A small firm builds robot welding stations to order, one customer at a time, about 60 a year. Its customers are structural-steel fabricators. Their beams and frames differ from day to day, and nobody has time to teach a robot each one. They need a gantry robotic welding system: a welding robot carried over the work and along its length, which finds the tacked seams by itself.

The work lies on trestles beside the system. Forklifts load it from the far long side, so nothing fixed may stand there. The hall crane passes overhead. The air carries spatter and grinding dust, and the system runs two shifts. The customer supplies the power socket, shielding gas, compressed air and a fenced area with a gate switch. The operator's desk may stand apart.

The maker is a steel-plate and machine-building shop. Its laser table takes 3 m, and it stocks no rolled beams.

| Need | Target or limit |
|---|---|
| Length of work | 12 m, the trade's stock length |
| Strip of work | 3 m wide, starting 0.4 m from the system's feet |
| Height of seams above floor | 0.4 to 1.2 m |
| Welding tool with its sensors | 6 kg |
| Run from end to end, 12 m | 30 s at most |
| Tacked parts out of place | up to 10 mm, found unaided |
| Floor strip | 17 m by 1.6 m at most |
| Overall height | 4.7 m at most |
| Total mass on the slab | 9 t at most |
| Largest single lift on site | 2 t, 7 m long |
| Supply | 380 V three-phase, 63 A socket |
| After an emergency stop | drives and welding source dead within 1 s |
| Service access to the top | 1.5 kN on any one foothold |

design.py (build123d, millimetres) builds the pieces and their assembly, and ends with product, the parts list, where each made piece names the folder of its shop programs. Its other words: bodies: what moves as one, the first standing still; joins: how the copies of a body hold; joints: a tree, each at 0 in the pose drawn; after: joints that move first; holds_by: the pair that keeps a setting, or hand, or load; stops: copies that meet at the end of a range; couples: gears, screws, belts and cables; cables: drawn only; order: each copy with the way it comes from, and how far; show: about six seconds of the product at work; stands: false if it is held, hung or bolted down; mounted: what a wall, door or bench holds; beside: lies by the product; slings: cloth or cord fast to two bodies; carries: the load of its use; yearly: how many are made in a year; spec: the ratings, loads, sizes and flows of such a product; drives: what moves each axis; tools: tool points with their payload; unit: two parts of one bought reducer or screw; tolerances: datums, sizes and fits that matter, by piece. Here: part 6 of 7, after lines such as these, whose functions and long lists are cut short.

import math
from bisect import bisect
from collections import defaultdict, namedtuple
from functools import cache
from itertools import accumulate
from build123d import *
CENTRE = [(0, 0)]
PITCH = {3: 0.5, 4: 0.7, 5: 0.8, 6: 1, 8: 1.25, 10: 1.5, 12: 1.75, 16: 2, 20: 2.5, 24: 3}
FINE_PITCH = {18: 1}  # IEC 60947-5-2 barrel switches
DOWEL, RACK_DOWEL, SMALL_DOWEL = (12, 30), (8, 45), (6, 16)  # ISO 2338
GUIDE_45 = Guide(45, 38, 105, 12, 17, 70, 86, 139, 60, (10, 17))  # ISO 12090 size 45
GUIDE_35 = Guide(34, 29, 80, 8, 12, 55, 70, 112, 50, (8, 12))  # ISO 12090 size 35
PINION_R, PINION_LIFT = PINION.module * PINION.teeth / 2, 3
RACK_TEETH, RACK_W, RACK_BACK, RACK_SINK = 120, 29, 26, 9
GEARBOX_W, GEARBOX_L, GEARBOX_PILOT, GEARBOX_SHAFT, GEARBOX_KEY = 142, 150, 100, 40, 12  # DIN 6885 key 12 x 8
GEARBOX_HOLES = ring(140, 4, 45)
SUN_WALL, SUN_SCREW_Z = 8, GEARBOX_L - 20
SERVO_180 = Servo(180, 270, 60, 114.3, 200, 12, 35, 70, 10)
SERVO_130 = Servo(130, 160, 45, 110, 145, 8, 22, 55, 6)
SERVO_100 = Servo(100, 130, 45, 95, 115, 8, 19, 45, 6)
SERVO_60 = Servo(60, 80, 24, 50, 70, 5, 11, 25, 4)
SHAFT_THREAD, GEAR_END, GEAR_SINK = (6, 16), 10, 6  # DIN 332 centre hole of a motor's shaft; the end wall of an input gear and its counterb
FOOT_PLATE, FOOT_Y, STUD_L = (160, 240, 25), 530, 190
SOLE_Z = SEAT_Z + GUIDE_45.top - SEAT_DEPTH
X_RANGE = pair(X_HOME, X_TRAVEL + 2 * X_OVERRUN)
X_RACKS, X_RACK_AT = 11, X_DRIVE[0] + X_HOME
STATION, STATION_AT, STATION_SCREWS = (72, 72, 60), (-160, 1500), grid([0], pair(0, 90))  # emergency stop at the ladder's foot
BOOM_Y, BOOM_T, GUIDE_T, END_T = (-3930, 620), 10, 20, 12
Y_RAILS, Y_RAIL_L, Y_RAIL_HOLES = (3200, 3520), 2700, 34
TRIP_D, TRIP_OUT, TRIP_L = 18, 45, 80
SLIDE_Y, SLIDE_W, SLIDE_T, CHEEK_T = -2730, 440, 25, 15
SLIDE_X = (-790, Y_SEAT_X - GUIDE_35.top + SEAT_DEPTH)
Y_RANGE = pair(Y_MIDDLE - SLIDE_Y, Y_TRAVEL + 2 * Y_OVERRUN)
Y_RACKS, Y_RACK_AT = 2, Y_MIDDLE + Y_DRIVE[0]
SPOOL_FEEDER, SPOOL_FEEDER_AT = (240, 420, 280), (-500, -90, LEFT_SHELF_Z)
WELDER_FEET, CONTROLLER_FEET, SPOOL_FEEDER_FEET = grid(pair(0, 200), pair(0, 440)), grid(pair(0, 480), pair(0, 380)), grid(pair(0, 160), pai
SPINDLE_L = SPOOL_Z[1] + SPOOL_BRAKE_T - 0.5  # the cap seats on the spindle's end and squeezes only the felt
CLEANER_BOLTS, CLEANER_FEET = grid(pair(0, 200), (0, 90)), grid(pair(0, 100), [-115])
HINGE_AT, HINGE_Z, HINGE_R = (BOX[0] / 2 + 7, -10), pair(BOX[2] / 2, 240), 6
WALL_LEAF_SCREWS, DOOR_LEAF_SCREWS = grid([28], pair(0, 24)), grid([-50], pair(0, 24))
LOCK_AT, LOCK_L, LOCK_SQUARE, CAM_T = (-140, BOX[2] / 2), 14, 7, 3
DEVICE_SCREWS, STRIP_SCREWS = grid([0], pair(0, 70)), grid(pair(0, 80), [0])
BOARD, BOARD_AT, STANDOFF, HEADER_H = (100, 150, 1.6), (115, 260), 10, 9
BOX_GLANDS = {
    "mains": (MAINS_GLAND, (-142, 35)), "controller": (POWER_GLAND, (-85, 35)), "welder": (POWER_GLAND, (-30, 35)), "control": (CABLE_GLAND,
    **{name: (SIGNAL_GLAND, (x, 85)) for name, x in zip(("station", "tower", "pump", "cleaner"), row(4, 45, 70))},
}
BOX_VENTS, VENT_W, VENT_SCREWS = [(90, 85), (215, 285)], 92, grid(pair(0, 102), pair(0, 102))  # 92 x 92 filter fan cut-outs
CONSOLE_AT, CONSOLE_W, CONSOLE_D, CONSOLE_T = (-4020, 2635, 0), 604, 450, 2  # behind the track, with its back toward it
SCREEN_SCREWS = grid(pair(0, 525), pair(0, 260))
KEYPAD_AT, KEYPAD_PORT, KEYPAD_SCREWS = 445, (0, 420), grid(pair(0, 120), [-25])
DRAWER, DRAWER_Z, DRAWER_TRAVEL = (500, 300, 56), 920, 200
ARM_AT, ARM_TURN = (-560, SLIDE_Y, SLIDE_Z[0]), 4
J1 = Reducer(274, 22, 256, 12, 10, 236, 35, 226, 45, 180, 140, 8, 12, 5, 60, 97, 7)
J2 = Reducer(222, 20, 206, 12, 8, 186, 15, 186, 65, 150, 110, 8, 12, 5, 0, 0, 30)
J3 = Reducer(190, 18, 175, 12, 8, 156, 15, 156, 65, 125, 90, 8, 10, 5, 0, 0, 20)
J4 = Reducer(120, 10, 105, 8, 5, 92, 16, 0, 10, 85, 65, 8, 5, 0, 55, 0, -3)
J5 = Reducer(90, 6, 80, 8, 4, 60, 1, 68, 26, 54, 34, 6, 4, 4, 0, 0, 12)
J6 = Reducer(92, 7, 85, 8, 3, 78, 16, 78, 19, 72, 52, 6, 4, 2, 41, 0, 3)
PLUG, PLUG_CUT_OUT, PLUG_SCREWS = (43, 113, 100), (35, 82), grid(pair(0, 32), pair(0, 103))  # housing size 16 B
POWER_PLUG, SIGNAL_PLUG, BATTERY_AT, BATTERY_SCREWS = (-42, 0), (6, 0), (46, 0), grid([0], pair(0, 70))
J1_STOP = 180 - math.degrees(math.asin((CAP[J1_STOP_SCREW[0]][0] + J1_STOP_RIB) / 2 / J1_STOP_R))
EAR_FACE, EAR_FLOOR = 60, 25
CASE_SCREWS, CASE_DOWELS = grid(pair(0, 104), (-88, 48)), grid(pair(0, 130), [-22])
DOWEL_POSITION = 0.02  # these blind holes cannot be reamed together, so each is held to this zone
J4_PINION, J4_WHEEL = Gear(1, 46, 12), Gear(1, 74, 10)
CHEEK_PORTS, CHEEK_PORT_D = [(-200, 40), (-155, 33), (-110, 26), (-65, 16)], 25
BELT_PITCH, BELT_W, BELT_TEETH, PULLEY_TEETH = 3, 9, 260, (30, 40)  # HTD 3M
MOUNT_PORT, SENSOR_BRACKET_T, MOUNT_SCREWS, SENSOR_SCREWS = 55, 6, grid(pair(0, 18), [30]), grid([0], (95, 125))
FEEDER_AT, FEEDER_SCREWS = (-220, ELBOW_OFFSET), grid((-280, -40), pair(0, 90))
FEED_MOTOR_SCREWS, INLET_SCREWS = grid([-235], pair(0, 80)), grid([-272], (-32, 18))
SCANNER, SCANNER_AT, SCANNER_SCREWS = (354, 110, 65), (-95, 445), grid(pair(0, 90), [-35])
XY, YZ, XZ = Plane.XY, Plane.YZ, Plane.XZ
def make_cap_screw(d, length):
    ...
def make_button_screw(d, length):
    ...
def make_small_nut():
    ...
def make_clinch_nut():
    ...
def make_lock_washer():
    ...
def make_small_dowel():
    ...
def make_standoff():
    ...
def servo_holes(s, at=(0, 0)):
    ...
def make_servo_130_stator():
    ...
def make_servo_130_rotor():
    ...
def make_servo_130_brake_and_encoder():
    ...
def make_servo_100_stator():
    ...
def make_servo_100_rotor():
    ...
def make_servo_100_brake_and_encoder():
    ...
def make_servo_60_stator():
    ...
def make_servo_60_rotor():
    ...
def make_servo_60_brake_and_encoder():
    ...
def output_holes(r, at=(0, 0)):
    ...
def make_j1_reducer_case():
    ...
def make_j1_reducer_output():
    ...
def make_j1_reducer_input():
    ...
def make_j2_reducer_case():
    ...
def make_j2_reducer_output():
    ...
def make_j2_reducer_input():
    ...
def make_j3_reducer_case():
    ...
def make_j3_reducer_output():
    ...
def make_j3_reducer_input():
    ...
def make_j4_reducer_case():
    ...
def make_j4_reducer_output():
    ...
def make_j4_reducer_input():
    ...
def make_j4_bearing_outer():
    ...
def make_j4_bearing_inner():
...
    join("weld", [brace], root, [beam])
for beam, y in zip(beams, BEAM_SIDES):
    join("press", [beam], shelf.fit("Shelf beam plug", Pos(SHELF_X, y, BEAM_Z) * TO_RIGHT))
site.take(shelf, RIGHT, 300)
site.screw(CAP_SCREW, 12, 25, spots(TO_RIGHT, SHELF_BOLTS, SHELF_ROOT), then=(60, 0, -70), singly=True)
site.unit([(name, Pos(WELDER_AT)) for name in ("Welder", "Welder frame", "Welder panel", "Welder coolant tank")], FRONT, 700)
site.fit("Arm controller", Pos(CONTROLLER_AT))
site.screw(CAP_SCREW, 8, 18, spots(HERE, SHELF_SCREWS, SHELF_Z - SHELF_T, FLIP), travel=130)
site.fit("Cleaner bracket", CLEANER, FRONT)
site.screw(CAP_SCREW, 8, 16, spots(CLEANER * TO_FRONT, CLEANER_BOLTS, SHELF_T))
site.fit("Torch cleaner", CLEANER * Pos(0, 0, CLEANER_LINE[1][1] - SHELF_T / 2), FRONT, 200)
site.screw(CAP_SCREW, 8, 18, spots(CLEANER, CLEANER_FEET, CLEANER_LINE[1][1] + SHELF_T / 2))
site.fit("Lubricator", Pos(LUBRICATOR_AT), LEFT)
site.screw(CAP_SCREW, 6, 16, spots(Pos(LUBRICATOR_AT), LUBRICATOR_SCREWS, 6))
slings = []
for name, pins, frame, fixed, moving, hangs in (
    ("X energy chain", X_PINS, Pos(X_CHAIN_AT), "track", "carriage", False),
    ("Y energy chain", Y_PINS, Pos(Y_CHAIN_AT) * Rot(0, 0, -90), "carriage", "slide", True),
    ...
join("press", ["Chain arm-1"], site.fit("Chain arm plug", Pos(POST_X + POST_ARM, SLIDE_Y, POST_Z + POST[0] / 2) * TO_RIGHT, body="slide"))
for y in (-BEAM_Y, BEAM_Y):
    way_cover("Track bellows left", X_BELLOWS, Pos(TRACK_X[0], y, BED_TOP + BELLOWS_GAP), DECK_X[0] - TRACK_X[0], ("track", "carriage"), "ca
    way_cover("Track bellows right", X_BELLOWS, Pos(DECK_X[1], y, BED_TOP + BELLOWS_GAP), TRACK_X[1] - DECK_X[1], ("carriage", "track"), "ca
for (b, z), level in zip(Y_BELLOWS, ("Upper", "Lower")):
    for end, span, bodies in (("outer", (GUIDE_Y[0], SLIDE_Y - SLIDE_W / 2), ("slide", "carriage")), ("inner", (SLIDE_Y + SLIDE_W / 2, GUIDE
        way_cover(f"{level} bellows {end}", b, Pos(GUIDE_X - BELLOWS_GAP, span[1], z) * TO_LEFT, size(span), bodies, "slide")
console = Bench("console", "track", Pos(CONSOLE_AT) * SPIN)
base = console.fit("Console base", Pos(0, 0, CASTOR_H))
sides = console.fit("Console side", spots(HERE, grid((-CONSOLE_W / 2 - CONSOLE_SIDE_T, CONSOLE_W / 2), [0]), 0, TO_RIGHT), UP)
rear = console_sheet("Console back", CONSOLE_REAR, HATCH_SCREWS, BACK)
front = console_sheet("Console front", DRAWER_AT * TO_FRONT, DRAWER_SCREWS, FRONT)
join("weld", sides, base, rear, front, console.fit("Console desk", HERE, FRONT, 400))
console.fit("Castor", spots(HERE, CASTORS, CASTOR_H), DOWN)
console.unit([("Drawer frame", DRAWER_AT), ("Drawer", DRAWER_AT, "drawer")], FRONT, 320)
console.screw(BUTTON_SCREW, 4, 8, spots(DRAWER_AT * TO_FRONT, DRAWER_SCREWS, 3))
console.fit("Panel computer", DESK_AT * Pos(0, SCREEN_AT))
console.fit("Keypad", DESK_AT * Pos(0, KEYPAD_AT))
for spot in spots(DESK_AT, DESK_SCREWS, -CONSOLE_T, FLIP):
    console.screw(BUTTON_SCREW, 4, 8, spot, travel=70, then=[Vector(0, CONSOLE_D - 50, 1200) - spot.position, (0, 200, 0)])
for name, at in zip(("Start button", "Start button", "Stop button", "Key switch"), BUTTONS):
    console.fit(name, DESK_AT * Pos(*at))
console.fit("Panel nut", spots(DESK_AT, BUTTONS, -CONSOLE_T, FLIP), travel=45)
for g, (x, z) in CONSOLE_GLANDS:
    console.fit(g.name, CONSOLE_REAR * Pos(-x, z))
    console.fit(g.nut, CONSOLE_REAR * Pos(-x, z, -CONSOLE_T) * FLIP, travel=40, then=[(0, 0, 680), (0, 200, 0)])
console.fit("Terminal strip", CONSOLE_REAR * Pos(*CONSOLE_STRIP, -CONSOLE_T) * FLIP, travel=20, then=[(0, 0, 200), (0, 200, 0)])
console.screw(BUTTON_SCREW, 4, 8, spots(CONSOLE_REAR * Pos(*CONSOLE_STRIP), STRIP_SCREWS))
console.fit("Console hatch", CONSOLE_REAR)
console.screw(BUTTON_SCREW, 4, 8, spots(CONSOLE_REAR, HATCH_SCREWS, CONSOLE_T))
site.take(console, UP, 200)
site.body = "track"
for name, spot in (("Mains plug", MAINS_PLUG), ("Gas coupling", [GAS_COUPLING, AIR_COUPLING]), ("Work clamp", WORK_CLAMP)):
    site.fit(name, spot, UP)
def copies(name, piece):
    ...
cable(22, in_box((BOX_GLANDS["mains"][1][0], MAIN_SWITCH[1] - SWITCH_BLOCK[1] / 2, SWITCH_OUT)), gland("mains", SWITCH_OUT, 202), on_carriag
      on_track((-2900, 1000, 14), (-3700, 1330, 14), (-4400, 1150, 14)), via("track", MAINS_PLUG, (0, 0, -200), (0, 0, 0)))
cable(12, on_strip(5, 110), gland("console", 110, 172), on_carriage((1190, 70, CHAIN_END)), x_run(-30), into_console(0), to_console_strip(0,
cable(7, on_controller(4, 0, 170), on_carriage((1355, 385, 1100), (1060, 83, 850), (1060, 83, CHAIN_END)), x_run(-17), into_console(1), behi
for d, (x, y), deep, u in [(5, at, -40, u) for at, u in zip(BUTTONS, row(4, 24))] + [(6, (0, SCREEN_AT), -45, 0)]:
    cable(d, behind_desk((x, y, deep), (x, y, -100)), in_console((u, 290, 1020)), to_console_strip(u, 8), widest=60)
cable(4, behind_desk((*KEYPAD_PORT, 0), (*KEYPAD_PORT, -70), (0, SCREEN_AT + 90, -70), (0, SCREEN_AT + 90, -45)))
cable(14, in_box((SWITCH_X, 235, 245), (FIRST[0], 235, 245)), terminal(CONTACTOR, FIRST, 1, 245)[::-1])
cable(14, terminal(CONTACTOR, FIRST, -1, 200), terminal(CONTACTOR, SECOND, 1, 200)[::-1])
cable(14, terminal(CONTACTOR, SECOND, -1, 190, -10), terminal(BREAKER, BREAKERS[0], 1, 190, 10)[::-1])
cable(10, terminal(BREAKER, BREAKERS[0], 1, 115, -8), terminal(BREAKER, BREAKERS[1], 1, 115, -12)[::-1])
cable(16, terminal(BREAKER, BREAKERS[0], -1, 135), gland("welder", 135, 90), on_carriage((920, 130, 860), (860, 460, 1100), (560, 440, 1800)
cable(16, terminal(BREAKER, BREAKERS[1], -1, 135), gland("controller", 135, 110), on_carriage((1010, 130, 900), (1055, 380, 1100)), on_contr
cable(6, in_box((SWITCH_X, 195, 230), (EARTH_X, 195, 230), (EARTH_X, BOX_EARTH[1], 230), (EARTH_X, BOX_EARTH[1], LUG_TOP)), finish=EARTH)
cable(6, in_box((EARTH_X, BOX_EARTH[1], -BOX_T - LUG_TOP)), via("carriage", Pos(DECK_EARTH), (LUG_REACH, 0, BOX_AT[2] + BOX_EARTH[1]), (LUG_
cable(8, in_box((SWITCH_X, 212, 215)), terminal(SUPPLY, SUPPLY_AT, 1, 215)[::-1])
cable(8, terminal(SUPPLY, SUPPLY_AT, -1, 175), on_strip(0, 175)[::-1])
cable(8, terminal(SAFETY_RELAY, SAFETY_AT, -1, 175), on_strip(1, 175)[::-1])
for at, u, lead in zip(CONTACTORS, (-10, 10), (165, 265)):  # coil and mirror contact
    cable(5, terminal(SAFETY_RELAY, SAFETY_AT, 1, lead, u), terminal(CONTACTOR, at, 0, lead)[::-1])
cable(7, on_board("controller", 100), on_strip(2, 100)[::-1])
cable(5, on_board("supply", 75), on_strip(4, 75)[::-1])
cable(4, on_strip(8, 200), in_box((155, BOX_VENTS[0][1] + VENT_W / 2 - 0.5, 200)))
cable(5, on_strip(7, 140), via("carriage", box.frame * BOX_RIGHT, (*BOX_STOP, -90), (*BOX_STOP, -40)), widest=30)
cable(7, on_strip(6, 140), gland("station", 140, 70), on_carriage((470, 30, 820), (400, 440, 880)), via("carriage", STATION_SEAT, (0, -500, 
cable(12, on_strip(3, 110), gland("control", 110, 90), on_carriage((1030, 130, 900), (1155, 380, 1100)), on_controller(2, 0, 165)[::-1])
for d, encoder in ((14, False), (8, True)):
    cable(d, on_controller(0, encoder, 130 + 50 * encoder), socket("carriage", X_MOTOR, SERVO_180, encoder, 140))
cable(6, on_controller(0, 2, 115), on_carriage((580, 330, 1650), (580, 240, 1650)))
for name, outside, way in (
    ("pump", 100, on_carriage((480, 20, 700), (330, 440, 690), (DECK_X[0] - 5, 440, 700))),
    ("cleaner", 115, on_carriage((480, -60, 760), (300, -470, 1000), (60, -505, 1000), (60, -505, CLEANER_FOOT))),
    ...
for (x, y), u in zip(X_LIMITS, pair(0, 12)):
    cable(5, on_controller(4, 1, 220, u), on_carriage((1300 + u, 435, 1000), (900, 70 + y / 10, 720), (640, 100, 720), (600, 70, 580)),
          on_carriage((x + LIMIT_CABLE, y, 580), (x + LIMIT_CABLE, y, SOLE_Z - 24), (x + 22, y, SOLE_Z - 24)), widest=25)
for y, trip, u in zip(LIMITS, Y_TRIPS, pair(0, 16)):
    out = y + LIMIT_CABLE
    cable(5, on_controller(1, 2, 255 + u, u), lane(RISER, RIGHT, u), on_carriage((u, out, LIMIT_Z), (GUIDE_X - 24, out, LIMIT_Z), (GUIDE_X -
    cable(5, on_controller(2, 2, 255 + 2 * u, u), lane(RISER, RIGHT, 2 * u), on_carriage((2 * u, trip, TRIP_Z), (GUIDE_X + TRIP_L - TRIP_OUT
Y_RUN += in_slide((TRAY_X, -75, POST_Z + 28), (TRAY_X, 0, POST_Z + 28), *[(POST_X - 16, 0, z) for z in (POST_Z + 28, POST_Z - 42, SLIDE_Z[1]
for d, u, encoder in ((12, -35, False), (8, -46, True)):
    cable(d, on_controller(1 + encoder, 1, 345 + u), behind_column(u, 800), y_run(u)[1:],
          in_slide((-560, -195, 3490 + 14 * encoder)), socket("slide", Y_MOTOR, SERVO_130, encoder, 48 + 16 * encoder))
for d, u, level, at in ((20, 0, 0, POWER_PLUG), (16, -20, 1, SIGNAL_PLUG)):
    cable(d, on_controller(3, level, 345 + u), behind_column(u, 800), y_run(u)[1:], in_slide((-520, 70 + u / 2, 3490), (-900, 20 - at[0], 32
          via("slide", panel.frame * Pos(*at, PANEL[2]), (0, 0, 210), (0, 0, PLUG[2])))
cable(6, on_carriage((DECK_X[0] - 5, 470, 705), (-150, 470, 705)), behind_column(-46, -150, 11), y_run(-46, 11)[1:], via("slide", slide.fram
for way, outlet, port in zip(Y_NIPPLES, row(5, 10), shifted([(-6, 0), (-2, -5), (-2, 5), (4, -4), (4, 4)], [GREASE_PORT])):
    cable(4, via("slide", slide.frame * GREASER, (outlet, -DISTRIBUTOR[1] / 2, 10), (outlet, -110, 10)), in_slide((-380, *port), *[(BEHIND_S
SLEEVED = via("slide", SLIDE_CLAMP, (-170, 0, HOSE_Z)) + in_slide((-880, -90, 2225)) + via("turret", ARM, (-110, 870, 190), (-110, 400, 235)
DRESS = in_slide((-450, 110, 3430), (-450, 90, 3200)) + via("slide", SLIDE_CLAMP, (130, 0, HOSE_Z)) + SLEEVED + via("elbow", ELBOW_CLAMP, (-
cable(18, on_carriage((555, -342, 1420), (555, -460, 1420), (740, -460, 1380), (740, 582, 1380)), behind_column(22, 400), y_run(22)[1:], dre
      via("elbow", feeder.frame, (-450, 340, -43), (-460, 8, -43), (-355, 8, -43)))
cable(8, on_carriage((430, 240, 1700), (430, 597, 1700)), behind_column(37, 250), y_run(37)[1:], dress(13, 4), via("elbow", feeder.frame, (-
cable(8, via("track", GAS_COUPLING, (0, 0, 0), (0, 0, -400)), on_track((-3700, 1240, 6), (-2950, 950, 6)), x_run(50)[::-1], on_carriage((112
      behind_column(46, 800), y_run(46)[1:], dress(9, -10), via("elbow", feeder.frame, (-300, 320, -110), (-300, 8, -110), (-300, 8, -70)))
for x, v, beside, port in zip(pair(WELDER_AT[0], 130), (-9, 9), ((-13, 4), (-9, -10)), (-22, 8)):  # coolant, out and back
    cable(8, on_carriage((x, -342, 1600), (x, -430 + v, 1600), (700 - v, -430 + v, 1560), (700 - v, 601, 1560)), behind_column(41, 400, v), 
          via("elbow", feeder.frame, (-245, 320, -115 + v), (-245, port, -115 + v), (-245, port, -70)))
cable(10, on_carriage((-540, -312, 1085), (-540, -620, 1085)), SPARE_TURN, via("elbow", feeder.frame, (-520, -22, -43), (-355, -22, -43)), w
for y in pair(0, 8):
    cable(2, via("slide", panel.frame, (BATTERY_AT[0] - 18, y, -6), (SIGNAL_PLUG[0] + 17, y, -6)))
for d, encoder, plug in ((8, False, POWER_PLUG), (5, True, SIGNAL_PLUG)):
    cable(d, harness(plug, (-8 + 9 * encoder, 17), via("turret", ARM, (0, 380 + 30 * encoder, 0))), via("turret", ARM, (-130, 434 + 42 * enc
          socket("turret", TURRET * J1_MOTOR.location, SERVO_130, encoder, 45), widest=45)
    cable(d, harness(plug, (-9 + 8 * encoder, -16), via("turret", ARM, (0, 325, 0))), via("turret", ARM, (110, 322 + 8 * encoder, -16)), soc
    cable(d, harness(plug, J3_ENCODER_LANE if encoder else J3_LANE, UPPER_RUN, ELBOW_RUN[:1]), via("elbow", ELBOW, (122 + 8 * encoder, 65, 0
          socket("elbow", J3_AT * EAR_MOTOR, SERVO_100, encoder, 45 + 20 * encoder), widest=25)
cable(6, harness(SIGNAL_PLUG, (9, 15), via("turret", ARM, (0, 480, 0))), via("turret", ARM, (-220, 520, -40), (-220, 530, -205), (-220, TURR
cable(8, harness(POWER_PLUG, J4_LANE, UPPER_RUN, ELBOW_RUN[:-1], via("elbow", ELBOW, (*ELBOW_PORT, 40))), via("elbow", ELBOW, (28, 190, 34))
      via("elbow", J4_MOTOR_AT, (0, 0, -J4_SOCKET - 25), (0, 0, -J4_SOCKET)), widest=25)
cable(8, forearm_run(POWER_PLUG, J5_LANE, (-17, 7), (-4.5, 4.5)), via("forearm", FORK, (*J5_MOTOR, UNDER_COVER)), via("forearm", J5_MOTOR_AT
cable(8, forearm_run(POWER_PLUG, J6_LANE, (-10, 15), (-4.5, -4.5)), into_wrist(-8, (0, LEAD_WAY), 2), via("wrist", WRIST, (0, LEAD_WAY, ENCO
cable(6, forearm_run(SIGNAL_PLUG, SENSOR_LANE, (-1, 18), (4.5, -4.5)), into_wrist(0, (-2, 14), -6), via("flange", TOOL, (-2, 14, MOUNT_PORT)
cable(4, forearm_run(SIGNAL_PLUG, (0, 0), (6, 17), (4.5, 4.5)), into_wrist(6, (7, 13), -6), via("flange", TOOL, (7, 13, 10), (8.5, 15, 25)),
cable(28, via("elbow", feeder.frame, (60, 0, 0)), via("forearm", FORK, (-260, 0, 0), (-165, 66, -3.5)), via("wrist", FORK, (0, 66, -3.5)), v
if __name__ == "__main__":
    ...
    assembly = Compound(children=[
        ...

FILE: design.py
        *copies("Y rack", make_y_rack()),  # Y rack
        *copies("Y buffer", make_y_buffer()),  # Y buffer
        *copies("Boom end plate", make_boom_end_plate()),  # Boom end plate
        *copies("Button screw M8x25", make_button_screw(8, 25)),  # Button screw M8x25
        *copies("Signal tower", make_signal_tower()),  # Signal tower
        *copies("Balancer", make_balancer()),  # Balancer
        *copies("Overtravel switch", make_overtravel_switch()),  # Overtravel switch
        *copies("Slide back", make_slide_back()),  # Slide back
        *copies("Slide floor", make_slide_floor()),  # Slide floor
        *copies("Slide cheek", make_slide_cheek()),  # Slide cheek
        *copies("Slide roof", make_slide_roof()),  # Slide roof
        *copies("Chain post", make_chain_post()),  # Chain post
        *copies("Chain arm", make_chain_arm()),  # Chain arm
        *copies("Trip bar", make_trip_bar()),  # Trip bar
        *copies("Grease distributor", make_grease_distributor()),  # Grease distributor
        *copies("Cap screw M6x35", make_cap_screw(6, 35)),  # Cap screw M6x35
        *copies("Cap screw M8x30", make_cap_screw(8, 30)),  # Cap screw M8x30
        *copies("Limit flag", make_limit_flag()),  # Limit flag
        *copies("Cap screw M4x10", make_cap_screw(4, 10)),  # Cap screw M4x10
        *copies("Y gearbox case", make_y_gearbox_case()),  # Y gearbox case
        *copies("Y gearbox output", make_y_gearbox_output()),  # Y gearbox output
        *copies("Y gearbox input", make_y_gearbox_input()),  # Y gearbox input
        *copies("Y pinion oiler", make_y_pinion_oiler()),  # Y pinion oiler
        *copies("Servo 130 stator", make_servo_130_stator()),  # Servo 130 stator
        *copies("Servo 130 rotor", make_servo_130_rotor()),  # Servo 130 rotor
        *copies("Servo 130 brake and encoder", make_servo_130_brake_and_encoder()),  # Servo 130 brake and encoder
        *copies("Cap screw M8x25", make_cap_screw(8, 25)),  # Cap screw M8x25
        *copies("Turret", make_turret()),  # Turret
        *copies("J1 reducer case", make_j1_reducer_case()),  # J1 reducer case
        *copies("J1 reducer output", make_j1_reducer_output()),  # J1 reducer output
        *copies("J1 reducer input", make_j1_reducer_input()),  # J1 reducer input
        *copies("Cap screw M6x16", make_cap_screw(6, 16)),  # Cap screw M6x16
        *copies("J2 reducer case", make_j2_reducer_case()),  # J2 reducer case
        *copies("J2 reducer output", make_j2_reducer_output()),  # J2 reducer output
        *copies("J2 reducer input", make_j2_reducer_input()),  # J2 reducer input
        *copies("Arm base", make_arm_base()),  # Arm base
        *copies("Connector panel", make_connector_panel()),  # Connector panel
        *copies("Harness plug", make_harness_plug()),  # Harness plug
        *copies("Button screw M4x10", make_button_screw(4, 10)),  # Button screw M4x10
        *copies("Signal plug", make_signal_plug()),  # Signal plug
        *copies("Encoder battery", make_encoder_battery()),  # Encoder battery
        *copies("Button screw M6x10", make_button_screw(6, 10)),  # Button screw M6x10
        *copies("Button screw M6x8", make_button_screw(6, 8)),  # Button screw M6x8
        *copies("Elbow", make_elbow()),  # Elbow
        *copies("Arm grommet", make_arm_grommet()),  # Arm grommet
        *copies("J3 reducer case", make_j3_reducer_case()),  # J3 reducer case
        *copies("J3 reducer output", make_j3_reducer_output()),  # J3 reducer output
        *copies("Servo 100 stator", make_servo_100_stator()),  # Servo 100 stator
        *copies("Servo 100 rotor", make_servo_100_rotor()),  # Servo 100 rotor
        *copies("Servo 100 brake and encoder", make_servo_100_brake_and_encoder()),  # Servo 100 brake and encoder
        *copies("J3 reducer input", make_j3_reducer_input()),  # J3 reducer input
        *copies("Gear case", make_gear_case()),  # Gear case
        *copies("J4 reducer case", make_j4_reducer_case()),  # J4 reducer case
        *copies("J4 reducer output", make_j4_reducer_output()),  # J4 reducer output
        *copies("J4 reducer input", make_j4_reducer_input()),  # J4 reducer input
        *copies("J4 wheel", make_j4_wheel()),  # J4 wheel
        *copies("J4 bearing outer", make_j4_bearing_outer()),  # J4 bearing outer
        *copies("J4 bearing inner", make_j4_bearing_inner()),  # J4 bearing inner
        *copies("Cap screw M5x30", make_cap_screw(5, 30)),  # Cap screw M5x30
        *copies("Servo 60 stator", make_servo_60_stator()),  # Servo 60 stator
        *copies("Servo 60 rotor", make_servo_60_rotor()),  # Servo 60 rotor
        *copies("Servo 60 brake and encoder", make_servo_60_brake_and_encoder()),  # Servo 60 brake and encoder
        *copies("J4 pinion", make_j4_pinion()),  # J4 pinion
        *copies("Cap screw M5x14", make_cap_screw(5, 14)),  # Cap screw M5x14
        *copies("Small dowel", make_small_dowel()),  # Small dowel
        *copies("Cap screw M6x65", make_cap_screw(6, 65)),  # Cap screw M6x65
        *copies("Upper arm", make_upper_arm()),  # Upper arm
        *copies("Hose clamp", make_hose_clamp()),  # Hose clamp
        *copies("Shoulder hatch", make_shoulder_hatch()),  # Shoulder hatch
        *copies("Button screw M4x8", make_button_screw(4, 8)),  # Button screw M4x8
        *copies("Cap screw M10x35", make_cap_screw(10, 35)),  # Cap screw M10x35
        *copies("Elbow hatch", make_elbow_hatch()),  # Elbow hatch
        *copies("Fork", make_fork()),  # Fork
        *copies("Cheek plug", make_cheek_plug()),  # Cheek plug
        *copies("Wrist", make_wrist()),  # Wrist
        *copies("J5 reducer case", make_j5_reducer_case()),  # J5 reducer case
        *copies("J5 reducer output", make_j5_reducer_output()),  # J5 reducer output
        *copies("J5 reducer input", make_j5_reducer_input()),  # J5 reducer input
        *copies("Cap screw M4x14", make_cap_screw(4, 14)),  # Cap screw M4x14
        *copies("Cap screw M4x16", make_cap_screw(4, 16)),  # Cap screw M4x16
        *copies("Idle bearing outer", make_idle_bearing_outer()),  # Idle bearing outer
        *copies("Idle bearing inner", make_idle_bearing_inner()),  # Idle bearing inner
        *copies("Trunnion", make_trunnion()),  # Trunnion
        *copies("Cap screw M4x25", make_cap_screw(4, 25)),  # Cap screw M4x25
        *copies("J5 motor plate", make_j5_motor_plate()),  # J5 motor plate
        *copies("Cap screw M5x12", make_cap_screw(5, 12)),  # Cap screw M5x12
        *copies("Motor pulley", make_motor_pulley()),  # Motor pulley
        *copies("Cap screw M4x12", make_cap_screw(4, 12)),  # Cap screw M4x12
        *copies("Wrist pulley", make_wrist_pulley()),  # Wrist pulley
        *copies("Timing belt", make_timing_belt()),  # Timing belt
        *copies("Belt cover", make_belt_cover()),  # Belt cover
        *copies("Button screw M4x40", make_button_screw(4, 40)),  # Button screw M4x40
        *copies("Cable cover", make_cable_cover()),  # Cable cover
        *copies("J6 seal", make_j6_seal()),  # J6 seal
        *copies("J6 lead seal", make_j6_lead_seal()),  # J6 lead seal
        *copies("J6 rotor shaft", make_j6_rotor_shaft()),  # J6 rotor shaft
        *copies("J6 bearing outer", make_j6_bearing_outer()),  # J6 bearing outer
        *copies("J6 bearing inner", make_j6_bearing_inner()),  # J6 bearing inner
        *copies("J6 encoder", make_j6_encoder()),  # J6 encoder
        *copies("J6 brake", make_j6_brake()),  # J6 brake
        *copies("J6 stator", make_j6_stator()),  # J6 stator
        *copies("J6 rotor", make_j6_rotor()),  # J6 rotor
        *copies("J6 brake hub", make_j6_brake_hub()),  # J6 brake hub
        *copies("J6 encoder ring", make_j6_encoder_ring()),  # J6 encoder ring
        *copies("J6 reducer case", make_j6_reducer_case()),  # J6 reducer case
        *copies("J6 reducer output", make_j6_reducer_output()),  # J6 reducer output
        *copies("J6 reducer input", make_j6_reducer_input()),  # J6 reducer input
        *copies("Cap screw M3x14", make_cap_screw(3, 14)),  # Cap screw M3x14
        *copies("Tool flange", make_tool_flange()),  # Tool flange
        *copies("J6 cable sleeve", make_j6_cable_sleeve()),  # J6 cable sleeve
        *copies("Forearm hub", make_forearm_hub()),  # Forearm hub
        *copies("Cap screw M5x45", make_cap_screw(5, 45)),  # Cap screw M5x45
        *copies("J4 cable sleeve", make_j4_cable_sleeve()),  # J4 cable sleeve
        *copies("Pilot ring", make_pilot_ring()),  # Pilot ring
        *copies("Forearm tube", make_forearm_tube()),  # Forearm tube
        *copies("Cap screw M5x20", make_cap_screw(5, 20)),  # Cap screw M5x20
        *copies("Cable guard", make_cable_guard()),  # Cable guard
        *copies("Scanner bracket", make_scanner_bracket()),  # Scanner bracket
        *copies("Scanner bracket cover", make_scanner_bracket_cover()),  # Scanner bracket cover
        *copies("Scanner", make_scanner()),  # Scanner
        *copies("Cap screw M8x18", make_cap_screw(8, 18)),  # Cap screw M8x18
        *copies("Wire feeder", make_wire_feeder()),  # Wire feeder
        *copies("Wire feeder motor", make_wire_feeder_motor()),  # Wire feeder motor
        *copies("Wire feeder inlet", make_wire_feeder_inlet()),  # Wire feeder inlet
        *copies("Feeder bracket", make_feeder_bracket()),  # Feeder bracket
        *copies("Collision mount", make_collision_mount()),  # Collision mount
        *copies("Torch body", make_torch_body()),  # Torch body
        *copies("Torch neck", make_torch_neck()),  # Torch neck

        *copies("Seam sensor", make_seam_sensor()),  # Seam sensor
        *copies("Sensor bracket", make_sensor_bracket()),  # Sensor bracket
        *copies("Ladder hoop front", make_ladder_hoop_front()),  # Ladder hoop front
        *copies("Ladder rung", make_ladder_rung()),  # Ladder rung
        *copies("Ladder hoop rear", make_ladder_hoop_rear()),  # Ladder hoop rear
        *copies("Ladder weld ring", make_ladder_weld_ring()),  # Ladder weld ring
        *copies("Ladder stay", make_ladder_stay()),  # Ladder stay
        *copies("Ladder pad", make_ladder_pad()),  # Ladder pad
        *copies("Cap screw M8x16", make_cap_screw(8, 16)),  # Cap screw M8x16
        *copies("Left shelf plate", make_left_shelf_plate()),  # Left shelf plate
        *copies("Left shelf gusset", make_left_shelf_gusset()),  # Left shelf gusset
        *copies("Left shelf", make_left_shelf()),  # Left shelf
        *copies("Spool feeder", make_spool_feeder()),  # Spool feeder
        *copies("Wire spool", make_wire_spool()),  # Wire spool
        *copies("Spool brake", make_spool_brake()),  # Spool brake
        *copies("Spool cap", make_spool_cap()),  # Spool cap
        *copies("Cap screw M12x25", make_cap_screw(12, 25)),  # Cap screw M12x25
        *copies("Box body", make_box_body()),  # Box body
        *copies("Clinch nut", make_clinch_nut()),  # Clinch nut
        *copies("Box lid", make_box_lid()),  # Box lid
        *copies("Box sill", make_box_sill()),  # Box sill
        *copies("Box leg", make_box_leg()),  # Box leg
        *copies("Mains gland", make_mains_gland()),  # Mains gland
        *copies("Mains gland nut", make_mains_gland_nut()),  # Mains gland nut
        *copies("Power gland", make_power_gland()),  # Power gland
        *copies("Power gland nut", make_power_gland_nut()),  # Power gland nut
        *copies("Cable gland", make_cable_gland()),  # Cable gland
        *copies("Gland nut", make_gland_nut()),  # Gland nut
        *copies("Signal gland", make_signal_gland()),  # Signal gland
        *copies("Signal gland nut", make_signal_gland_nut()),  # Signal gland nut
        *copies("Filter fan", make_filter_fan()),  # Filter fan
        *copies("Outlet filter", make_outlet_filter()),  # Outlet filter
        *copies("Lock washer", make_lock_washer()),  # Lock washer
        *copies("Earth lug", make_earth_lug()),  # Earth lug
        *copies("Small nut", make_small_nut()),  # Small nut
        *copies("Standoff", make_standoff()),  # Standoff
        *copies("Relay board", make_relay_board()),  # Relay board
        *copies("Cap screw M3x6", make_cap_screw(3, 6)),  # Cap screw M3x6
        *copies("Contactor", make_contactor()),  # Contactor
        *copies("Welder breaker", make_welder_breaker()),  # Welder breaker
        *copies("Circuit breaker", make_circuit_breaker()),  # Circuit breaker
        *copies("Power supply", make_power_supply()),  # Power supply
        *copies("Safety relay", make_safety_relay()),  # Safety relay
        *copies("Terminal strip", make_terminal_strip()),  # Terminal strip
        *copies("Stop button", make_stop_button()),  # Stop button
        *copies("Panel nut", make_panel_nut()),  # Panel nut
        *copies("Main switch", make_main_switch()),  # Main switch
        *copies("Main switch block", make_main_switch_block()),  # Main switch block
        *copies("Box door", make_box_door()),  # Box door
        *copies("Door seal", make_door_seal()),  # Door seal
        *copies("Hinge door leaf", make_hinge_door_leaf()),  # Hinge door leaf
        *copies("Hinge wall leaf", make_hinge_wall_leaf()),  # Hinge wall leaf
        *copies("Lock housing", make_lock_housing()),  # Lock housing
        *copies("Lock insert", make_lock_insert()),  # Lock insert
        *copies("Lock cam", make_lock_cam()),  # Lock cam
        *copies("Cap screw M6x12", make_cap_screw(6, 12)),  # Cap screw M6x12
        *copies("Stop station", make_stop_station()),  # Stop station
        *copies("Shelf plate", make_shelf_plate()),  # Shelf plate
        *copies("Shelf beam", make_shelf_beam()),  # Shelf beam
        *copies("Shelf cross beam", make_shelf_cross_beam()),  # Shelf cross beam
        *copies("Shelf gusset", make_shelf_gusset()),  # Shelf gusset
        *copies("Shelf top", make_shelf_top()),  # Shelf top
        *copies("Shelf beam plug", make_shelf_beam_plug()),  # Shelf beam plug
        *copies("Welder", make_welder()),  # Welder
        *copies("Welder frame", make_welder_frame()),  # Welder frame
        *copies("Welder panel", make_welder_panel()),  # Welder panel
        *copies("Welder coolant tank", make_welder_coolant_tank()),  # Welder coolant tank
        *copies("Arm controller", make_arm_controller()),  # Arm controller
        *copies("Cleaner bracket", make_cleaner_bracket()),  # Cleaner bracket
        *copies("Torch cleaner", make_torch_cleaner()),  # Torch cleaner
        *copies("Lubricator", make_lubricator()),  # Lubricator
        *copies("X energy chain", make_x_energy_chain()),  # X energy chain
        *copies("Button screw M6x16", make_button_screw(6, 16)),  # Button screw M6x16
        *copies("Y energy chain", make_y_energy_chain()),  # Y energy chain
        *copies("Chain arm plug", make_chain_arm_plug()),  # Chain arm plug
        *copies("Track bellows left", make_track_bellows_left()),  # Track bellows left
        *copies("Track bellows right", make_track_bellows_right()),  # Track bellows right
        *copies("Upper bellows outer", make_upper_bellows_outer()),  # Upper bellows outer
        *copies("Upper bellows inner", make_upper_bellows_inner()),  # Upper bellows inner
        *copies("Lower bellows outer", make_lower_bellows_outer()),  # Lower bellows outer
        *copies("Lower bellows inner", make_lower_bellows_inner()),  # Lower bellows inner
        *copies("Console base", make_console_base()),  # Console base
        *copies("Console side", make_console_side()),  # Console side
        *copies("Console back", make_console_back()),  # Console back
        *copies("Console front", make_console_front()),  # Console front
        *copies("Console desk", make_console_desk()),  # Console desk
        *copies("Castor", make_castor()),  # Castor
        *copies("Drawer frame", make_drawer_frame()),  # Drawer frame
        *copies("Drawer", make_drawer()),  # Drawer
        *copies("Panel computer", make_panel_computer()),  # Panel computer
        *copies("Keypad", make_keypad()),  # Keypad
        *copies("Start button", make_start_button()),  # Start button
        *copies("Key switch", make_key_switch()),  # Key switch
        *copies("Console hatch", make_console_hatch()),  # Console hatch
        *copies("Mains plug", make_mains_plug()),  # Mains plug
        *copies("Gas coupling", make_gas_coupling()),  # Gas coupling
        *copies("Work clamp", make_work_clamp()),  # Work clamp
    ])


# ---------------------------------------------------------------- the product

RED, DARK, YELLOW, ORANGE, BLACK, GREY = "#a3121f paint", "#33383e paint", "#e8b80c paint", "#f0590f paint", "#17191d paint", "#c4c5bd paint"
S355, S235, DC01, STAINLESS = "structural steel S355", "mild steel S235", "steel DC01", "stainless steel 304"
MADE = {
    (S355, RED): """Low flange short, Low flange long, Web short, Web long, Rail flange short, Rail flange long, Rack flange left, Rack flange middle,
        Rack flange right, Track rib, Foot pad, Datum strip, Trip bar, Eye pad, Track limit flag, Joint plate, Joint strap, Cross tie, Trough middle, Trough right, Track stop, X buffer post, Y buffer post, Jack block,
        Carriage sole, Carriage deck, Carriage rim, Carriage end, Carriage rib, Guard ledge, Column front, Column back, Column diaphragm, Column flange,
        Boom flange, Boom floor tip, Boom floor middle, Boom floor tail, Boom roof tip, Boom roof tail, Boom wall right, Boom wall tail, Boom diaphragm guide,
        Boom diaphragm tail, Boom tail plate, Boom tip frame, Boom end plate, Boom stop plate, Balancer arm, Slide cheek, Slide back, Slide floor, Slide roof""",
    (S355, DARK): "Levelling plate, Column left, Column right, Boom wall guide, Upper rail pad, Lower rail pad",
    (S235, DARK): """Chain tray, Chain post, Chain arm, Left shelf, Left shelf plate, Left shelf gusset, Shelf gusset, Shelf plate, Shelf beam, Shelf cross beam,
        Shelf top, Cleaner bracket, Scanner bracket, Scanner bracket cover, Cable guard""",
    (S355, BLACK): "Feeder bracket, Sensor bracket",
    (S235, "blackened steel"): "Drive plate, J5 motor plate",
    (S235, RED): "Console base",
    (STAINLESS, "stainless steel"): """Handrail, Handrail post, Tip hoop, Ladder hoop front, Ladder hoop rear, Ladder weld ring, Ladder rung, Ladder stay, Ladder pad,
        Limit flag, Glide bar, Connector panel, J4 cable sleeve, J6 cable sleeve""",
    (DC01, YELLOW): "Guard",
    (DC01, GREY): "Box body, Box lid, Box sill, Box door, Box leg",
    (DC01, RED): "Console side, Console front, Console back, Console hatch",
    (DC01, DARK): "Console desk",
    (DC01, ORANGE): "Shoulder hatch, Elbow hatch",
    ("ductile iron", BLACK): "Arm base",
    ("ductile iron", ORANGE): "Turret, Upper arm",
    ("aluminium A356", ORANGE): "Elbow, Forearm tube, Fork, Wrist, Belt cover, Cable cover",
    ("aluminium 6061-T6", ORANGE): "Gear case, Forearm hub",
    ("alloy steel 42CrMo4", "blackened steel"): "Pinion, J4 pinion, J4 wheel",
    ("steel C45", "blackened steel"): "Pilot ring, Trunnion, J6 rotor shaft, Tool flange",
    ("FR4", "green plastic"): "Relay board",
}
STANDARD = {CAP_SCREW: "ISO4762", BUTTON_SCREW: "ISO7380", HEX_BOLT: "ISO4017", SET_SCREW: "ISO4026"}


def threads(d, z0, z1, points=CENTRE, plane=XY, male=False, pitch=None):
    ends = [[numbers(plane.from_local_coords((x, y, z))) for z in (z0, z1)] for x, y in points]
    return [{"male": male, "d": d, "pitch": pitch or PITCH[d], "from": a, "to": b} for a, b in ends]


def bought(what, material, finish, grams, *tapped_holes):
    return {"bought": what, "material": material, "finish": finish, "grams": grams, **({"threads": sum(tapped_holes, [])} if tapped_holes else {})}


def servo_parts(s, what, grams):
    what = f"AC servo motor {what}, {s.frame} frame, with 24 V spring brake and absolute encoder"
    centre_hole = [threads(SHAFT_THREAD[0], -s.stub, SHAFT_THREAD[1] - s.stub)] * (s.frame > 60)
    return {
        f"Servo {s.frame} stator": bought(what, "aluminium", BLACK, 0.6 * grams),
        f"Servo {s.frame} rotor": bought(what, "steel", "bright steel", 0.25 * grams, *centre_hole),
        f"Servo {s.frame} brake and encoder": bought(what, "aluminium", BLACK, 0.15 * grams),
    }


def reducer_parts(axis, r, what, grams):
    return {
        f"{axis} reducer case": bought(what, "alloy steel", "blackened steel", 0.75 * grams),
        f"{axis} reducer output": bought(what, "alloy steel", "bright steel", 0.23 * grams, threads(r.out_screw, r.high, r.high - 2 * r.out_screw, output_holes(r))),
        f"{axis} reducer input": bought(what, "alloy steel", "bright steel", min(0.02 * grams, 250)),
    }


def bearing_parts(name, what, grams):
    return {f"{name} bearing {race}": bought(what, "bearing steel", "bright steel", share * grams) for race, share in (("outer", 0.6), ("inner", 0.4))}


def gearbox_parts(axis, s, ratio):
    what = f"planetary gearbox 142 frame, two stages, {ratio} to 1, 600 N m"
    return {
        f"{axis} gearbox case": bought(what, "alloy steel", "grey steel", 15000, threads(10, 0, 20, GEARBOX_HOLES), threads(s.screw, GEARBOX_L, GEARBOX_L - 2 * s.screw, servo_holes(s))),
        f"{axis} gearbox output": bought(what, "alloy steel", "bright steel", 2300),
        f"{axis} gearbox input": bought(what, "alloy steel", "bright steel", 600, threads(6, s.shaft / 2 + SUN_WALL, s.shaft / 2, [(0, SUN_SCREW_Z)], XZ)),
    }


def block_threads(g):
    return threads(g.thread[0], g.top, g.top - g.thread[1], block_holes(g))


def switch(what, finish):
    return bought(what, "PA6", finish, 70, threads(22, 0, -40, male=True, pitch=1))


RATIO = {"X": 15, "Y": 50, "J1": 110, "J2": 145, "J3": 121, "J4": 50, "J5": 50, "J6": 50}
X_GUIDE, Y_GUIDE = "profile rail and carriage 45, standard, butted lengths of 3000 and 1425, 77.6 kN", "profile rail and carriage 35, standard, 2700 long, 49.5 kN"
WELDER_NAME, FEEDER_NAME = "MIG welding power source 380 V 500 A with water cooler", "four-roll robot wire feeder 24 V 100 W with gas solenoid"
SPOOL_NAME, TORCH_NAME = "auxiliary wire feeder 24 V 80 W with spool spindle", "water-cooled robot torch 500 A with collision mount"
CONTROLLER_NAME = "robot controller 380 V 14 kVA for six axes and two external ones of 5.5 and 2 kW, with braking resistor, heat exchanger and two-channel safe stop"
HINGE_NAME, LOCK_NAME = "enclosure corner hinge, 180 degrees", "quarter-turn enclosure lock M22 with 7 mm square"
J6_MOTOR, J6_BRAKE, J6_ENCODER = "frameless servo motor 76 x 12, 380 V 150 W, 0.5 N m", "hollow-shaft spring brake 24 V 0.8 N m", "hollow-shaft absolute encoder 5 V, 19 bit"
BOUGHT = {
    **servo_parts(SERVO_180, "380 V 5.5 kW 26 N m", 30000),
    **servo_parts(SERVO_130, "380 V 2 kW 9.55 N m, 5000 rpm at most", 11000),
    **servo_parts(SERVO_100, "380 V 1 kW 4.77 N m, 5000 rpm at most", 6000),
    **servo_parts(SERVO_60, "380 V 200 W 0.64 N m, 6000 rpm at most", 1400),
    **gearbox_parts("X", SERVO_180, RATIO["X"]),
    **gearbox_parts("Y", SERVO_130, RATIO["Y"]),
    **reducer_parts("J1", J1, "sealed hollow cycloidal reducer 274 across with centre gear and pipe, 110 to 1, 980 N m", 21000),
    **reducer_parts("J2", J2, "sealed cycloidal reducer size 125, 145 to 1, 1225 N m", 14000),
    **reducer_parts("J3", J3, "sealed cycloidal reducer size 40, 121 to 1, 412 N m", 9500),
    **reducer_parts("J4", J4, "flat strain wave reducer 120 x 26 with 55 bore and input sleeve, 50 to 1, 39 N m", 1100),
    **reducer_parts("J5", J5, "strain wave reducer, flat unit 20 with input shaft, 50 to 1, 25 N m", 800),
    **reducer_parts("J6", J6, "strain wave reducer 92 x 35 with 41 bore, input sleeve and output bearing, 50 to 1, 25 N m", 1000),
    "J6 stator": bought(J6_MOTOR, "steel", "copper", 220),
    "J6 rotor": bought(J6_MOTOR, "steel", "grey steel", 65),
    "J6 brake": bought(J6_BRAKE, "steel", "blackened steel", 130),
    "J6 brake hub": bought(J6_BRAKE, "steel", "bright steel", 25),
    "J6 encoder": bought(J6_ENCODER, "aluminium", "green plastic", 25),
    "J6 encoder ring": bought(J6_ENCODER, "steel", "bright steel", 20),
    **bearing_parts("Idle", "ball bearing 6812-2RS, 60 x 78 x 10", 105),
    **bearing_parts("J6", "ball bearing 6809-2RS, 45 x 58 x 7", 40),
    **bearing_parts("J4", "sealed crossed roller bearing RU85, 55 x 120 x 15, 29.5 kN and 1370 N m static", 1000),
    "J6 seal": bought("rotary shaft seal 40 x 47 x 4", "rubber FKM", "black rubber", 4),
    "J6 lead seal": bought("sealing bush 8 x 12 x 8", "rubber NBR", "black rubber", 1),
    "Arm grommet": bought("rubber cable bush 28 x 36", "rubber", "black rubber", 6),
    "Cheek plug": bought(f"rubber blanking plug for a {CHEEK_PORT_D} hole", "rubber", "black rubber", 9),
    "Hose clamp": bought("two-piece block clamp for a 42 mm hose", "PA6", "black plastic", 85),
    "Motor pulley": bought("timing pulley HTD 3M, 30 teeth, 9 mm belt, bore 11, keyway", "aluminium 6061", "aluminium", 22),
    "Wrist pulley": bought("timing pulley HTD 3M, 40 teeth, 9 mm belt, bore 10, keyway", "aluminium 6061", "aluminium", 40),
    "Timing belt": {**bought(f"timing belt round-tooth 3 mm, 9 wide, endless, {BELT_TEETH * BELT_PITCH} long, {BELT_TEETH} teeth", "rubber", "black rubber", 16), "flexible": True},
    "X rail": bought(X_GUIDE, "bearing steel", "ground steel", 31200),
    "X end rail": bought(X_GUIDE, "bearing steel", "ground steel", 14800),
    "X block": bought(X_GUIDE, "bearing steel", "ground steel", 2730, block_threads(GUIDE_45)),
    "Y rail": bought(Y_GUIDE, "bearing steel", "ground steel", 17000),
    "Y block": bought(Y_GUIDE, "bearing steel", "ground steel", 1450, block_threads(GUIDE_35)),
    **{f"{axis} rack": bought(f"hardened gear rack module 3, 29 x 29, matched set of {n} lengths of {RACK_TEETH} teeth", "hardened steel", "ground steel", 6500 * n) for axis, n in (("X", X_RACKS), ("Y", Y_RACKS))},
    "X buffer": bought("polyurethane buffer 80 x 80 with M12 stud", "polyurethane", "black rubber", 300, threads(12, 0, -18, male=True)),
    "Y buffer": bought("polyurethane buffer 50 x 50 with M12 stud", "polyurethane", "black rubber", 90, threads(12, 0, -18, male=True)),
    **{f"Track bellows {end}": bought("pleated flame-resistant way cover 248 x 107, 220 pleats 35 deep", "fabric", "black fabric", 5000) for end in ("left", "right")},
    **{f"Upper bellows {end}": bought("pleated flame-resistant way cover 190 x 92, 46 pleats", "fabric", "black fabric", 800) for end in ("outer", "inner")},
    **{f"Lower bellows {end}": bought("pleated flame-resistant way cover 120 x 92, 46 pleats", "fabric", "black fabric", 600) for end in ("outer", "inner")},
    "X energy chain": bought("enclosed energy chain 50 x 150, R130, with strain relief at both ends", "PA6-GF30", "black plastic", 22000),
    "Y energy chain": bought("enclosed energy chain 50 x 130, R140, with strain relief at both ends", "PA6-GF30", "black plastic", 4200),
    "Joint nut": {"bought": "ISO4032 M16"},
    "Jack nut": {"bought": "ISO4032 M8"},
    "Small nut": {"bought": "ISO4032 M6"},
    "Clinch nut": {"bought": "CLINCH M4"},
    "Levelling nut": {"bought": "ISO4032 M24"},
    "Levelling stud": {"bought": f"ROD M24x{STUD_L}"},
    **{name: {"bought": f"ISO2338 {d}x{length}"} for name, (d, length) in (("Dowel", DOWEL), ("Rack dowel", RACK_DOWEL), ("Small dowel", SMALL_DOWEL))},
    "Flange washer": {"bought": "ISO7089 M16"},
    "Heavy washer": bought("washer DIN 7349 M12, 30 x 13 x 6", "steel", "zinc steel", 27),
    "Standoff": {"bought": f"STANDOFF M3x{STANDOFF}"},
    "Lifting eye": bought("eye bolt DIN 580 M24, 1800 kg", "steel", "zinc steel", 870, threads(24, 0, -36, male=True)),
    "Signal tower": bought("LED signal tower 24 V 3 W, three colours", "PC", "white plastic", 450, threads(20, 0, -BOOM_T, male=True)),
    "Limit sensor": bought("inductive limit sensor 24 V, 15 mm range, normally closed", "PBT-GF30", "grey plastic", 90),
    "Overtravel switch": bought("inductive barrel sensor M18 x 1, 24 V, 8 mm range, normally closed", "brass", "chrome", 80, threads(TRIP_D, 0, TRIP_OUT - TRIP_L, male=True, pitch=FINE_PITCH[TRIP_D])),
    "Balancer": bought("spring balancer 0.5 to 1.5 kg with M8 stud", "steel", YELLOW, 700, threads(8, 0, 16, male=True)),
    "Welder": bought(WELDER_NAME, "steel", BLACK, 62000, threads(8, 0, 16, WELDER_FEET)),
    "Welder frame": bought(WELDER_NAME, "ABS", "#c8321e plastic", 1500),
    "Welder panel": bought(WELDER_NAME, "PC", "light grey plastic", 500),
    "Welder coolant tank": bought(WELDER_NAME, "HDPE", "light grey plastic", 7000),
    "Arm controller": bought(CONTROLLER_NAME, "steel", DARK, 95000, threads(8, 0, 16, CONTROLLER_FEET)),
    "Spool feeder": bought(SPOOL_NAME, "ABS", "#1f78d1 plastic", 12000, threads(8, 0, 16, SPOOL_FEEDER_FEET), threads(12, SPINDLE_L, SPINDLE_L - 20, plane=SPOOL_HUB)),
    "Wire spool": bought("spool S 200 of welding wire 1.2 mm, 50.5 bore", "PS", "black plastic", 7000),
    "Spool brake": bought("felt friction washer 72 x 50.5 x 4", "felt", "grey felt", 3),
    "Spool cap": bought("retaining cap for a spool spindle, 72 x 10", "aluminium", BLACK, 105),
    "Torch cleaner": bought("pneumatic torch cleaning station with wire cutter, 24 V", "aluminium", "aluminium", 15000, threads(8, 0, -16, CLEANER_FEET)),
    "Lubricator": bought("automatic grease pump 24 V 20 W, 1 litre, ten outlets", "aluminium", "aluminium", 3500),
    "Grease distributor": bought("metering grease distributor, five outlets", "aluminium", "aluminium", 130),
    **{f"{axis} pinion oiler": bought(f"felt lubricating roller 44 x 30 on a hollow M8 stud, {length} long", "felt", "grey felt", 90, threads(8, 0, 12, male=True)) for axis, length in (("X", 100), ("Y", 85))},
    "Wire feeder": bought(FEEDER_NAME, "PA6-GF30", "#c8141e plastic", 2500, threads(6, EAR_FACE, EAR_FACE - 12, FEEDER_SCREWS)),
    "Wire feeder motor": bought(FEEDER_NAME, "steel", BLACK, 2800, threads(5, 35, 23, FEED_MOTOR_SCREWS), threads(5, -30, -18, INLET_SCREWS)),
    "Wire feeder inlet": bought(FEEDER_NAME, "brass", "brass", 900),
    "Collision mount": bought(TORCH_NAME, "aluminium", "aluminium", 980, threads(5, 0, -10, MOUNT_SCREWS, MOUNT_SIDE)),
    "Torch body": bought(TORCH_NAME, "PA6-GF30", "#4a1018 plastic", 500),
    "Torch neck": bought(TORCH_NAME, "stainless steel", "stainless steel", 650),
    "Seam sensor": bought("line-laser seam sensor 24 V 10 W", "aluminium", BLACK, 900, threads(5, 0, 10, SENSOR_SCREWS)),
    "Scanner": bought("wide-field 3D scanner 24 V 30 W", "aluminium", DARK, 1600, threads(6, 0, -12, SCANNER_SCREWS)),
    "Harness plug": bought("keyed heavy-duty connector size 16 B, 32 poles and earth, 500 V 16 A", "aluminium", "grey paint", 600, threads(4, 0, 8, PLUG_SCREWS)),
    "Signal plug": bought("keyed, screened heavy-duty connector size 16 B, 72 poles, 10 A", "aluminium", "grey paint", 550, threads(4, 0, 8, PLUG_SCREWS)),
    "Encoder battery": bought("encoder back-up battery pack 3.6 V", "ABS", "black plastic", 120, threads(4, 0, 8, BATTERY_SCREWS)),
    "Power supply": bought("power supply 380 V to 24 V 20 A, fused", "aluminium", "aluminium", 1200, threads(4, 0, 8, DEVICE_SCREWS)),
    "Contactor": bought("contactor 380 V 65 A with mirror contact, 24 V coil", "PA6-GF30", "grey plastic", 1050, threads(4, 0, 8, DEVICE_SCREWS)),
    "Safety relay": bought("two-channel safety relay 24 V with monitored reset, feedback loop, instant and delayed contacts", "PA6-GF30", "yellow plastic", 350, threads(4, 0, 8, DEVICE_SCREWS)),
    "Terminal strip": bought("strip of 18 double-deck terminal blocks, 24 A, four with a fuse in the upper deck, on its rail", "PA6", "grey plastic", 250, threads(4, 0, 8, STRIP_SCREWS)),
    "Stop station": bought("enclosure for one 22 mm button, with cable gland", "PC", "yellow plastic", 130, threads(22, STATION[2], STATION[2] - 42, pitch=1)),
    "Earth lug": bought("right-angle earth lug, ring terminal M6, 10 mm2", "copper", "zinc steel", 5),
    "Lock washer": bought("serrated lock washer DIN 6798 M6", "steel", "zinc steel", 0.4),
    "Door seal": bought("self-adhesive EPDM foam strip 12 x 3", "foam", "black rubber", 8),
    "Hinge wall leaf": bought(HINGE_NAME, "zinc", BLACK, 90),
    "Hinge door leaf": bought(HINGE_NAME, "zinc", BLACK, 70, threads(4, -HINGE_R, 0, DOOR_LEAF_SCREWS, XZ)),
    "Lock housing": bought(LOCK_NAME, "zinc", BLACK, 40, threads(22, 0, -LOCK_L, male=True, pitch=1)),
    "Lock insert": bought(LOCK_NAME, "zinc", "chrome", 12, threads(5, -LOCK_L - 0.1 - CAM_T, 14 - LOCK_L - 0.1 - CAM_T)),
    "Lock cam": bought("cranked cam 38 long for a quarter-turn lock", "steel", "zinc steel", 22),
    "Shelf beam plug": bought("ribbed tube plug 100 x 50", "HDPE", "black plastic", 30),
    "Chain arm plug": bought("ribbed tube plug 120 x 80", "HDPE", "black plastic", 55),
    "Column grommet": bought("rubber edge grommet for a 200 hole in 12 plate", "rubber", "black rubber", 70),
    "Boom grommet": bought("rubber edge grommet for a 200 hole in 10 plate", "rubber", "black rubber", 65),
    **{g.name: bought(f"cable gland M{g.thread} x 1.5 with cord grip for {g.cable} mm", "PA6", "black plastic", g.cable, threads(g.thread, 0, -9, male=True, pitch=1.5)) for g, _ in BOX_GLANDS.values()},
    **{g.nut: bought(f"lock nut M{g.thread} x 1.5", "PA6", "black plastic", g.thread / 10, threads(g.thread, 0, 6, pitch=1.5)) for g, _ in BOX_GLANDS.values()},
    "Welder breaker": bought("circuit breaker 380 V, three poles, C 40 A", "PA6-GF30", "light grey plastic", 350, threads(4, 0, 8, DEVICE_SCREWS)),
    "Circuit breaker": bought("circuit breaker 380 V, three poles, C 25 A", "PA6-GF30", "light grey plastic", 350, threads(4, 0, 8, DEVICE_SCREWS)),
    "Filter fan": bought("filter fan 24 V 3 W, 20 m3/h, for a 92 x 92 cut-out", "ABS", "light grey plastic", 200, threads(4, 0, 7, VENT_SCREWS)),
    "Outlet filter": bought("outlet filter for a 92 x 92 cut-out", "ABS", "light grey plastic", 80, threads(4, 0, 7, VENT_SCREWS)),
    "Main switch": switch("lockable rotary handle for a main switch, 22 mm", "#d9822b plastic"),
    "Main switch block": bought("main switch 380 V 63 A, three poles, with earth terminal", "PA6-GF30", "grey plastic", 300, threads(22, 0, 40, pitch=1)),
    "Start button": switch("push button 22 mm, 24 V, green", "green plastic"),
    "Stop button": switch("emergency stop button 22 mm, 24 V, two normally closed contacts", "red plastic"),
    "Key switch": switch("key switch 22 mm, 24 V", "black plastic"),
    "Mains plug": bought("industrial plug IEC 60309, five poles, 380 V 63 A", "PA6", "red plastic", 700),
    "Work clamp": bought("welding earth clamp 600 A", "brass", "brass", 900),
    "Gas coupling": bought("quick coupling DN 7.2 for shielding gas or air, with the tail for its hose", "brass", "brass", 110),
    "Panel nut": bought("panel nut M22 x 1", "PA6", "black plastic", 3, threads(22, 0, 6, pitch=1)),
    "Panel computer": bought("panel computer 22 inch, 24 V 60 W", "aluminium", "#23272e plastic", 6500, threads(4, 0, 8, SCREEN_SCREWS)),
    "Keypad": bought("jog keypad 5 V", "ABS", "#7fa9b0 plastic", 250, threads(4, 0, 8, KEYPAD_SCREWS)),
    "Drawer frame": bought("keyboard drawer on runners", "steel", "zinc steel", 2200),
    "Drawer": bought("keyboard drawer on runners", "steel", RED, 2000),
    "Castor": bought("stem castor 50 with brake, M10", "steel", "zinc steel", 180, threads(10, 0, 15, male=True)),
}

def piece_list():
    pieces = dict(BOUGHT)
    for (material, finish), names in MADE.items():
        for name in map(str.strip, names.split(",")):
            pieces[name] = {"folder": name.lower().replace(" ", "_"), "material": material, "finish": finish}
    pieces["Levelling plate"]["threads"] = threads(24, 0, FOOT_PLATE[2])
    for name in PLACES:
        kind, _, thread = name.rpartition(" ")
        if kind in STANDARD:
            pieces[name] = {"bought": f"{STANDARD[kind]} {thread}"}
    return pieces


def hinge(name, on, moves, frame, span=None):
    return {"name": name, "type": "hinge", "on": on, "moves": moves, "at": numbers(frame.position), "axis": numbers(heading(frame)), **({"range": span} if span else {})}


def rotor(name, on, frame):
    return hinge(name, on, name, frame)


def case_dowel_holes(face):
    return {"features": [{"at": numbers(spot.position), "size": "H7", "position": DOWEL_POSITION} for spot in spots(face.location, CASE_DOWELS, -SMALL_DOWEL[1] / 4)]}


product = {
    "name": "Rail-travelling cantilever welding robot",
    "yearly": 60,
    "pieces": piece_list(),
    "bodies": dict(BODIES),
    # Glue is retaining compound, and on the door's seal its own adhesive. Screws and nuts get threadlocker; cover, motor and reducer faces get liquid gasket.
    "joins": JOINS,
    "tolerances": {"Elbow": case_dowel_holes(ELBOW_FACE), "Gear case": case_dowel_holes(GEAR_CASE_SEATS[1].plane)},
    "joints": [
        {"name": "X", "type": "slide", "on": "track", "moves": "carriage", "at": [0, 0, SOLE_Z], "axis": RIGHT, "range": X_RANGE},
        {"name": "Y", "type": "slide", "on": "carriage", "moves": "slide", "at": [SLIDE_X[1], SLIDE_Y, sum(Y_RAILS) / 2], "axis": BACK, "range": Y_RANGE},
        hinge("J1", "slide", "turret", J1_AT, [-175 - ARM_TURN, 175 - ARM_TURN]),
        # J2 has its whole range with the arm turned along the boom and the torch down; under the boom the controller's keep-out zone ends it sooner.
        {**hinge("J2", "turret", "upper arm", J2_AT, [-159, 95]), "after": {"J1": -90 - ARM_TURN, "J5": 180}},
        hinge("J3", "upper arm", "elbow", J3_AT, [-95, 125]),
        hinge("J4", "elbow", "forearm", J4_AT, [-183, 183]),
        hinge("J5", "forearm", "wrist", J5_AT, [90 - 129, 90 + 126]),
        hinge("J6", "wrist", "flange", J6_AT, [-360, 360]),
        rotor("X pinion", "carriage", X_SEAT),
        rotor("X input", "carriage", X_SEAT),
        rotor("Y pinion", "slide", Y_SEAT),
        rotor("Y input", "slide", Y_SEAT),
        rotor("J1 input", "turret", J1_AT * Pos(0, J1.offset)),
        rotor("J2 input", "turret", J2_AT),
        rotor("J3 input", "elbow", J3_AT),
        rotor("J4 input", "elbow", J4_AT),
        rotor("J4 rotor", "elbow", J4_MOTOR_AT),
        rotor("J5 input", "forearm", J5_AT),
        rotor("J5 rotor", "forearm", J5_MOTOR_AT),
        rotor("J6 input", "wrist", J6_AT),
        {"name": "drawer", "type": "slide", "on": "track", "moves": "drawer", "at": [*CONSOLE_AT[:2], DRAWER_Z], "axis": BACK, "range": [0, DRAWER_TRAVEL]},
        {**rotor("spool", "carriage", Pos(SPOOL_FEEDER_AT) * SPOOL_HUB.location), "holds_by": spool_brake + spool},
        {**hinge("door", "carriage", "door", box.frame * HINGES[0], [0, 180]), "after": {"lock": 90}, "holds_by": lock_cam + walls},
        {**hinge("lock", "door", "lock", box.frame * LOCK, [0, 90]), "holds_by": lock_cam + walls},
    ],
    "stops": [
        *[{"joint": "X", "at": at, "between": list(two)} for at, *two in zip(X_RANGE, x_buffers, carriage_ends)],
        *[{"joint": "Y", "at": at, "between": list(two)} for at, *two in zip(Y_RANGE, y_buffers, cheeks)],
        *[{"joint": "J1", "at": round(side * J1_STOP - ARM_TURN, 2), "between": stop_screw + arm_base} for side in (-1, 1)],
        {"joint": "door", "at": 180, "between": leaves},
        *[{"joint": "lock", "at": at, "between": lock} for at in (0, 90)],
    ],
    "couples": [
        {"follows": "X pinion", "drive": "X", "ratio": math.degrees(1 / PINION_R), "between": [x_pinion, "X rack-1"]},
        {"follows": "Y pinion", "drive": "Y", "ratio": -math.degrees(1 / PINION_R), "between": [y_pinion, "Y rack-1"]},
        *[{"follows": f"{a} input", "drive": f"{a} pinion", "ratio": RATIO[a], "between": [f"{a} gearbox input-1", f"{a} gearbox output-1"], "unit": True} for a in "XY"],
        *[{"follows": f"{a} input", "drive": a, "ratio": -RATIO[a], "between": [f"{a} reducer input-1", f"{a} reducer output-1"], "unit": True} for a in sorted(motors)],
        {"follows": "J4 rotor", "drive": "J4 input", "ratio": -J4_WHEEL.teeth / J4_PINION.teeth, "between": ["J4 pinion-1", "J4 wheel-1"]},
        {"follows": "J5 rotor", "drive": "J5 input", "between": ["Motor pulley-1", "Wrist pulley-1"], "belt": "Timing belt-1"},
    ],
    # Rated: the motor's torque through its gearing (planetary 94 %, cycloidal 80 %, strain wave 70 %), or the reducer's rating if that is less.
    # The X and Y amplifiers are limited to the gearboxes' 600 N m.
    "drives": [
        {"joint": joint, "by": by, "rated": rated, "peak": peak, "speed": speed, "brake": True}
        for joint, by, rated, peak, speed in (
            ("X", x_motor, 9700, 16000, 500),
            ("Y", y_motor, 11900, 16000, 150),
            ("J1", motors["J1"], 840, 2100, 170),
            ("J2", motors["J2"], 1100, 2750, 165),
            ("J3", motors["J3"], 410, 1020, 170),
            ("J4", motors["J4"], 34, 95, 360),
            ("J5", motors["J5"], 25, 56, 380),
            ("J6", motors["J6"], 10, 30, 550),
        )
    ],
    "tools": [{"on": "Tool flange-1", "at": numbers(TOOL.position), "payload_kg": 6}],
    "slings": slings,
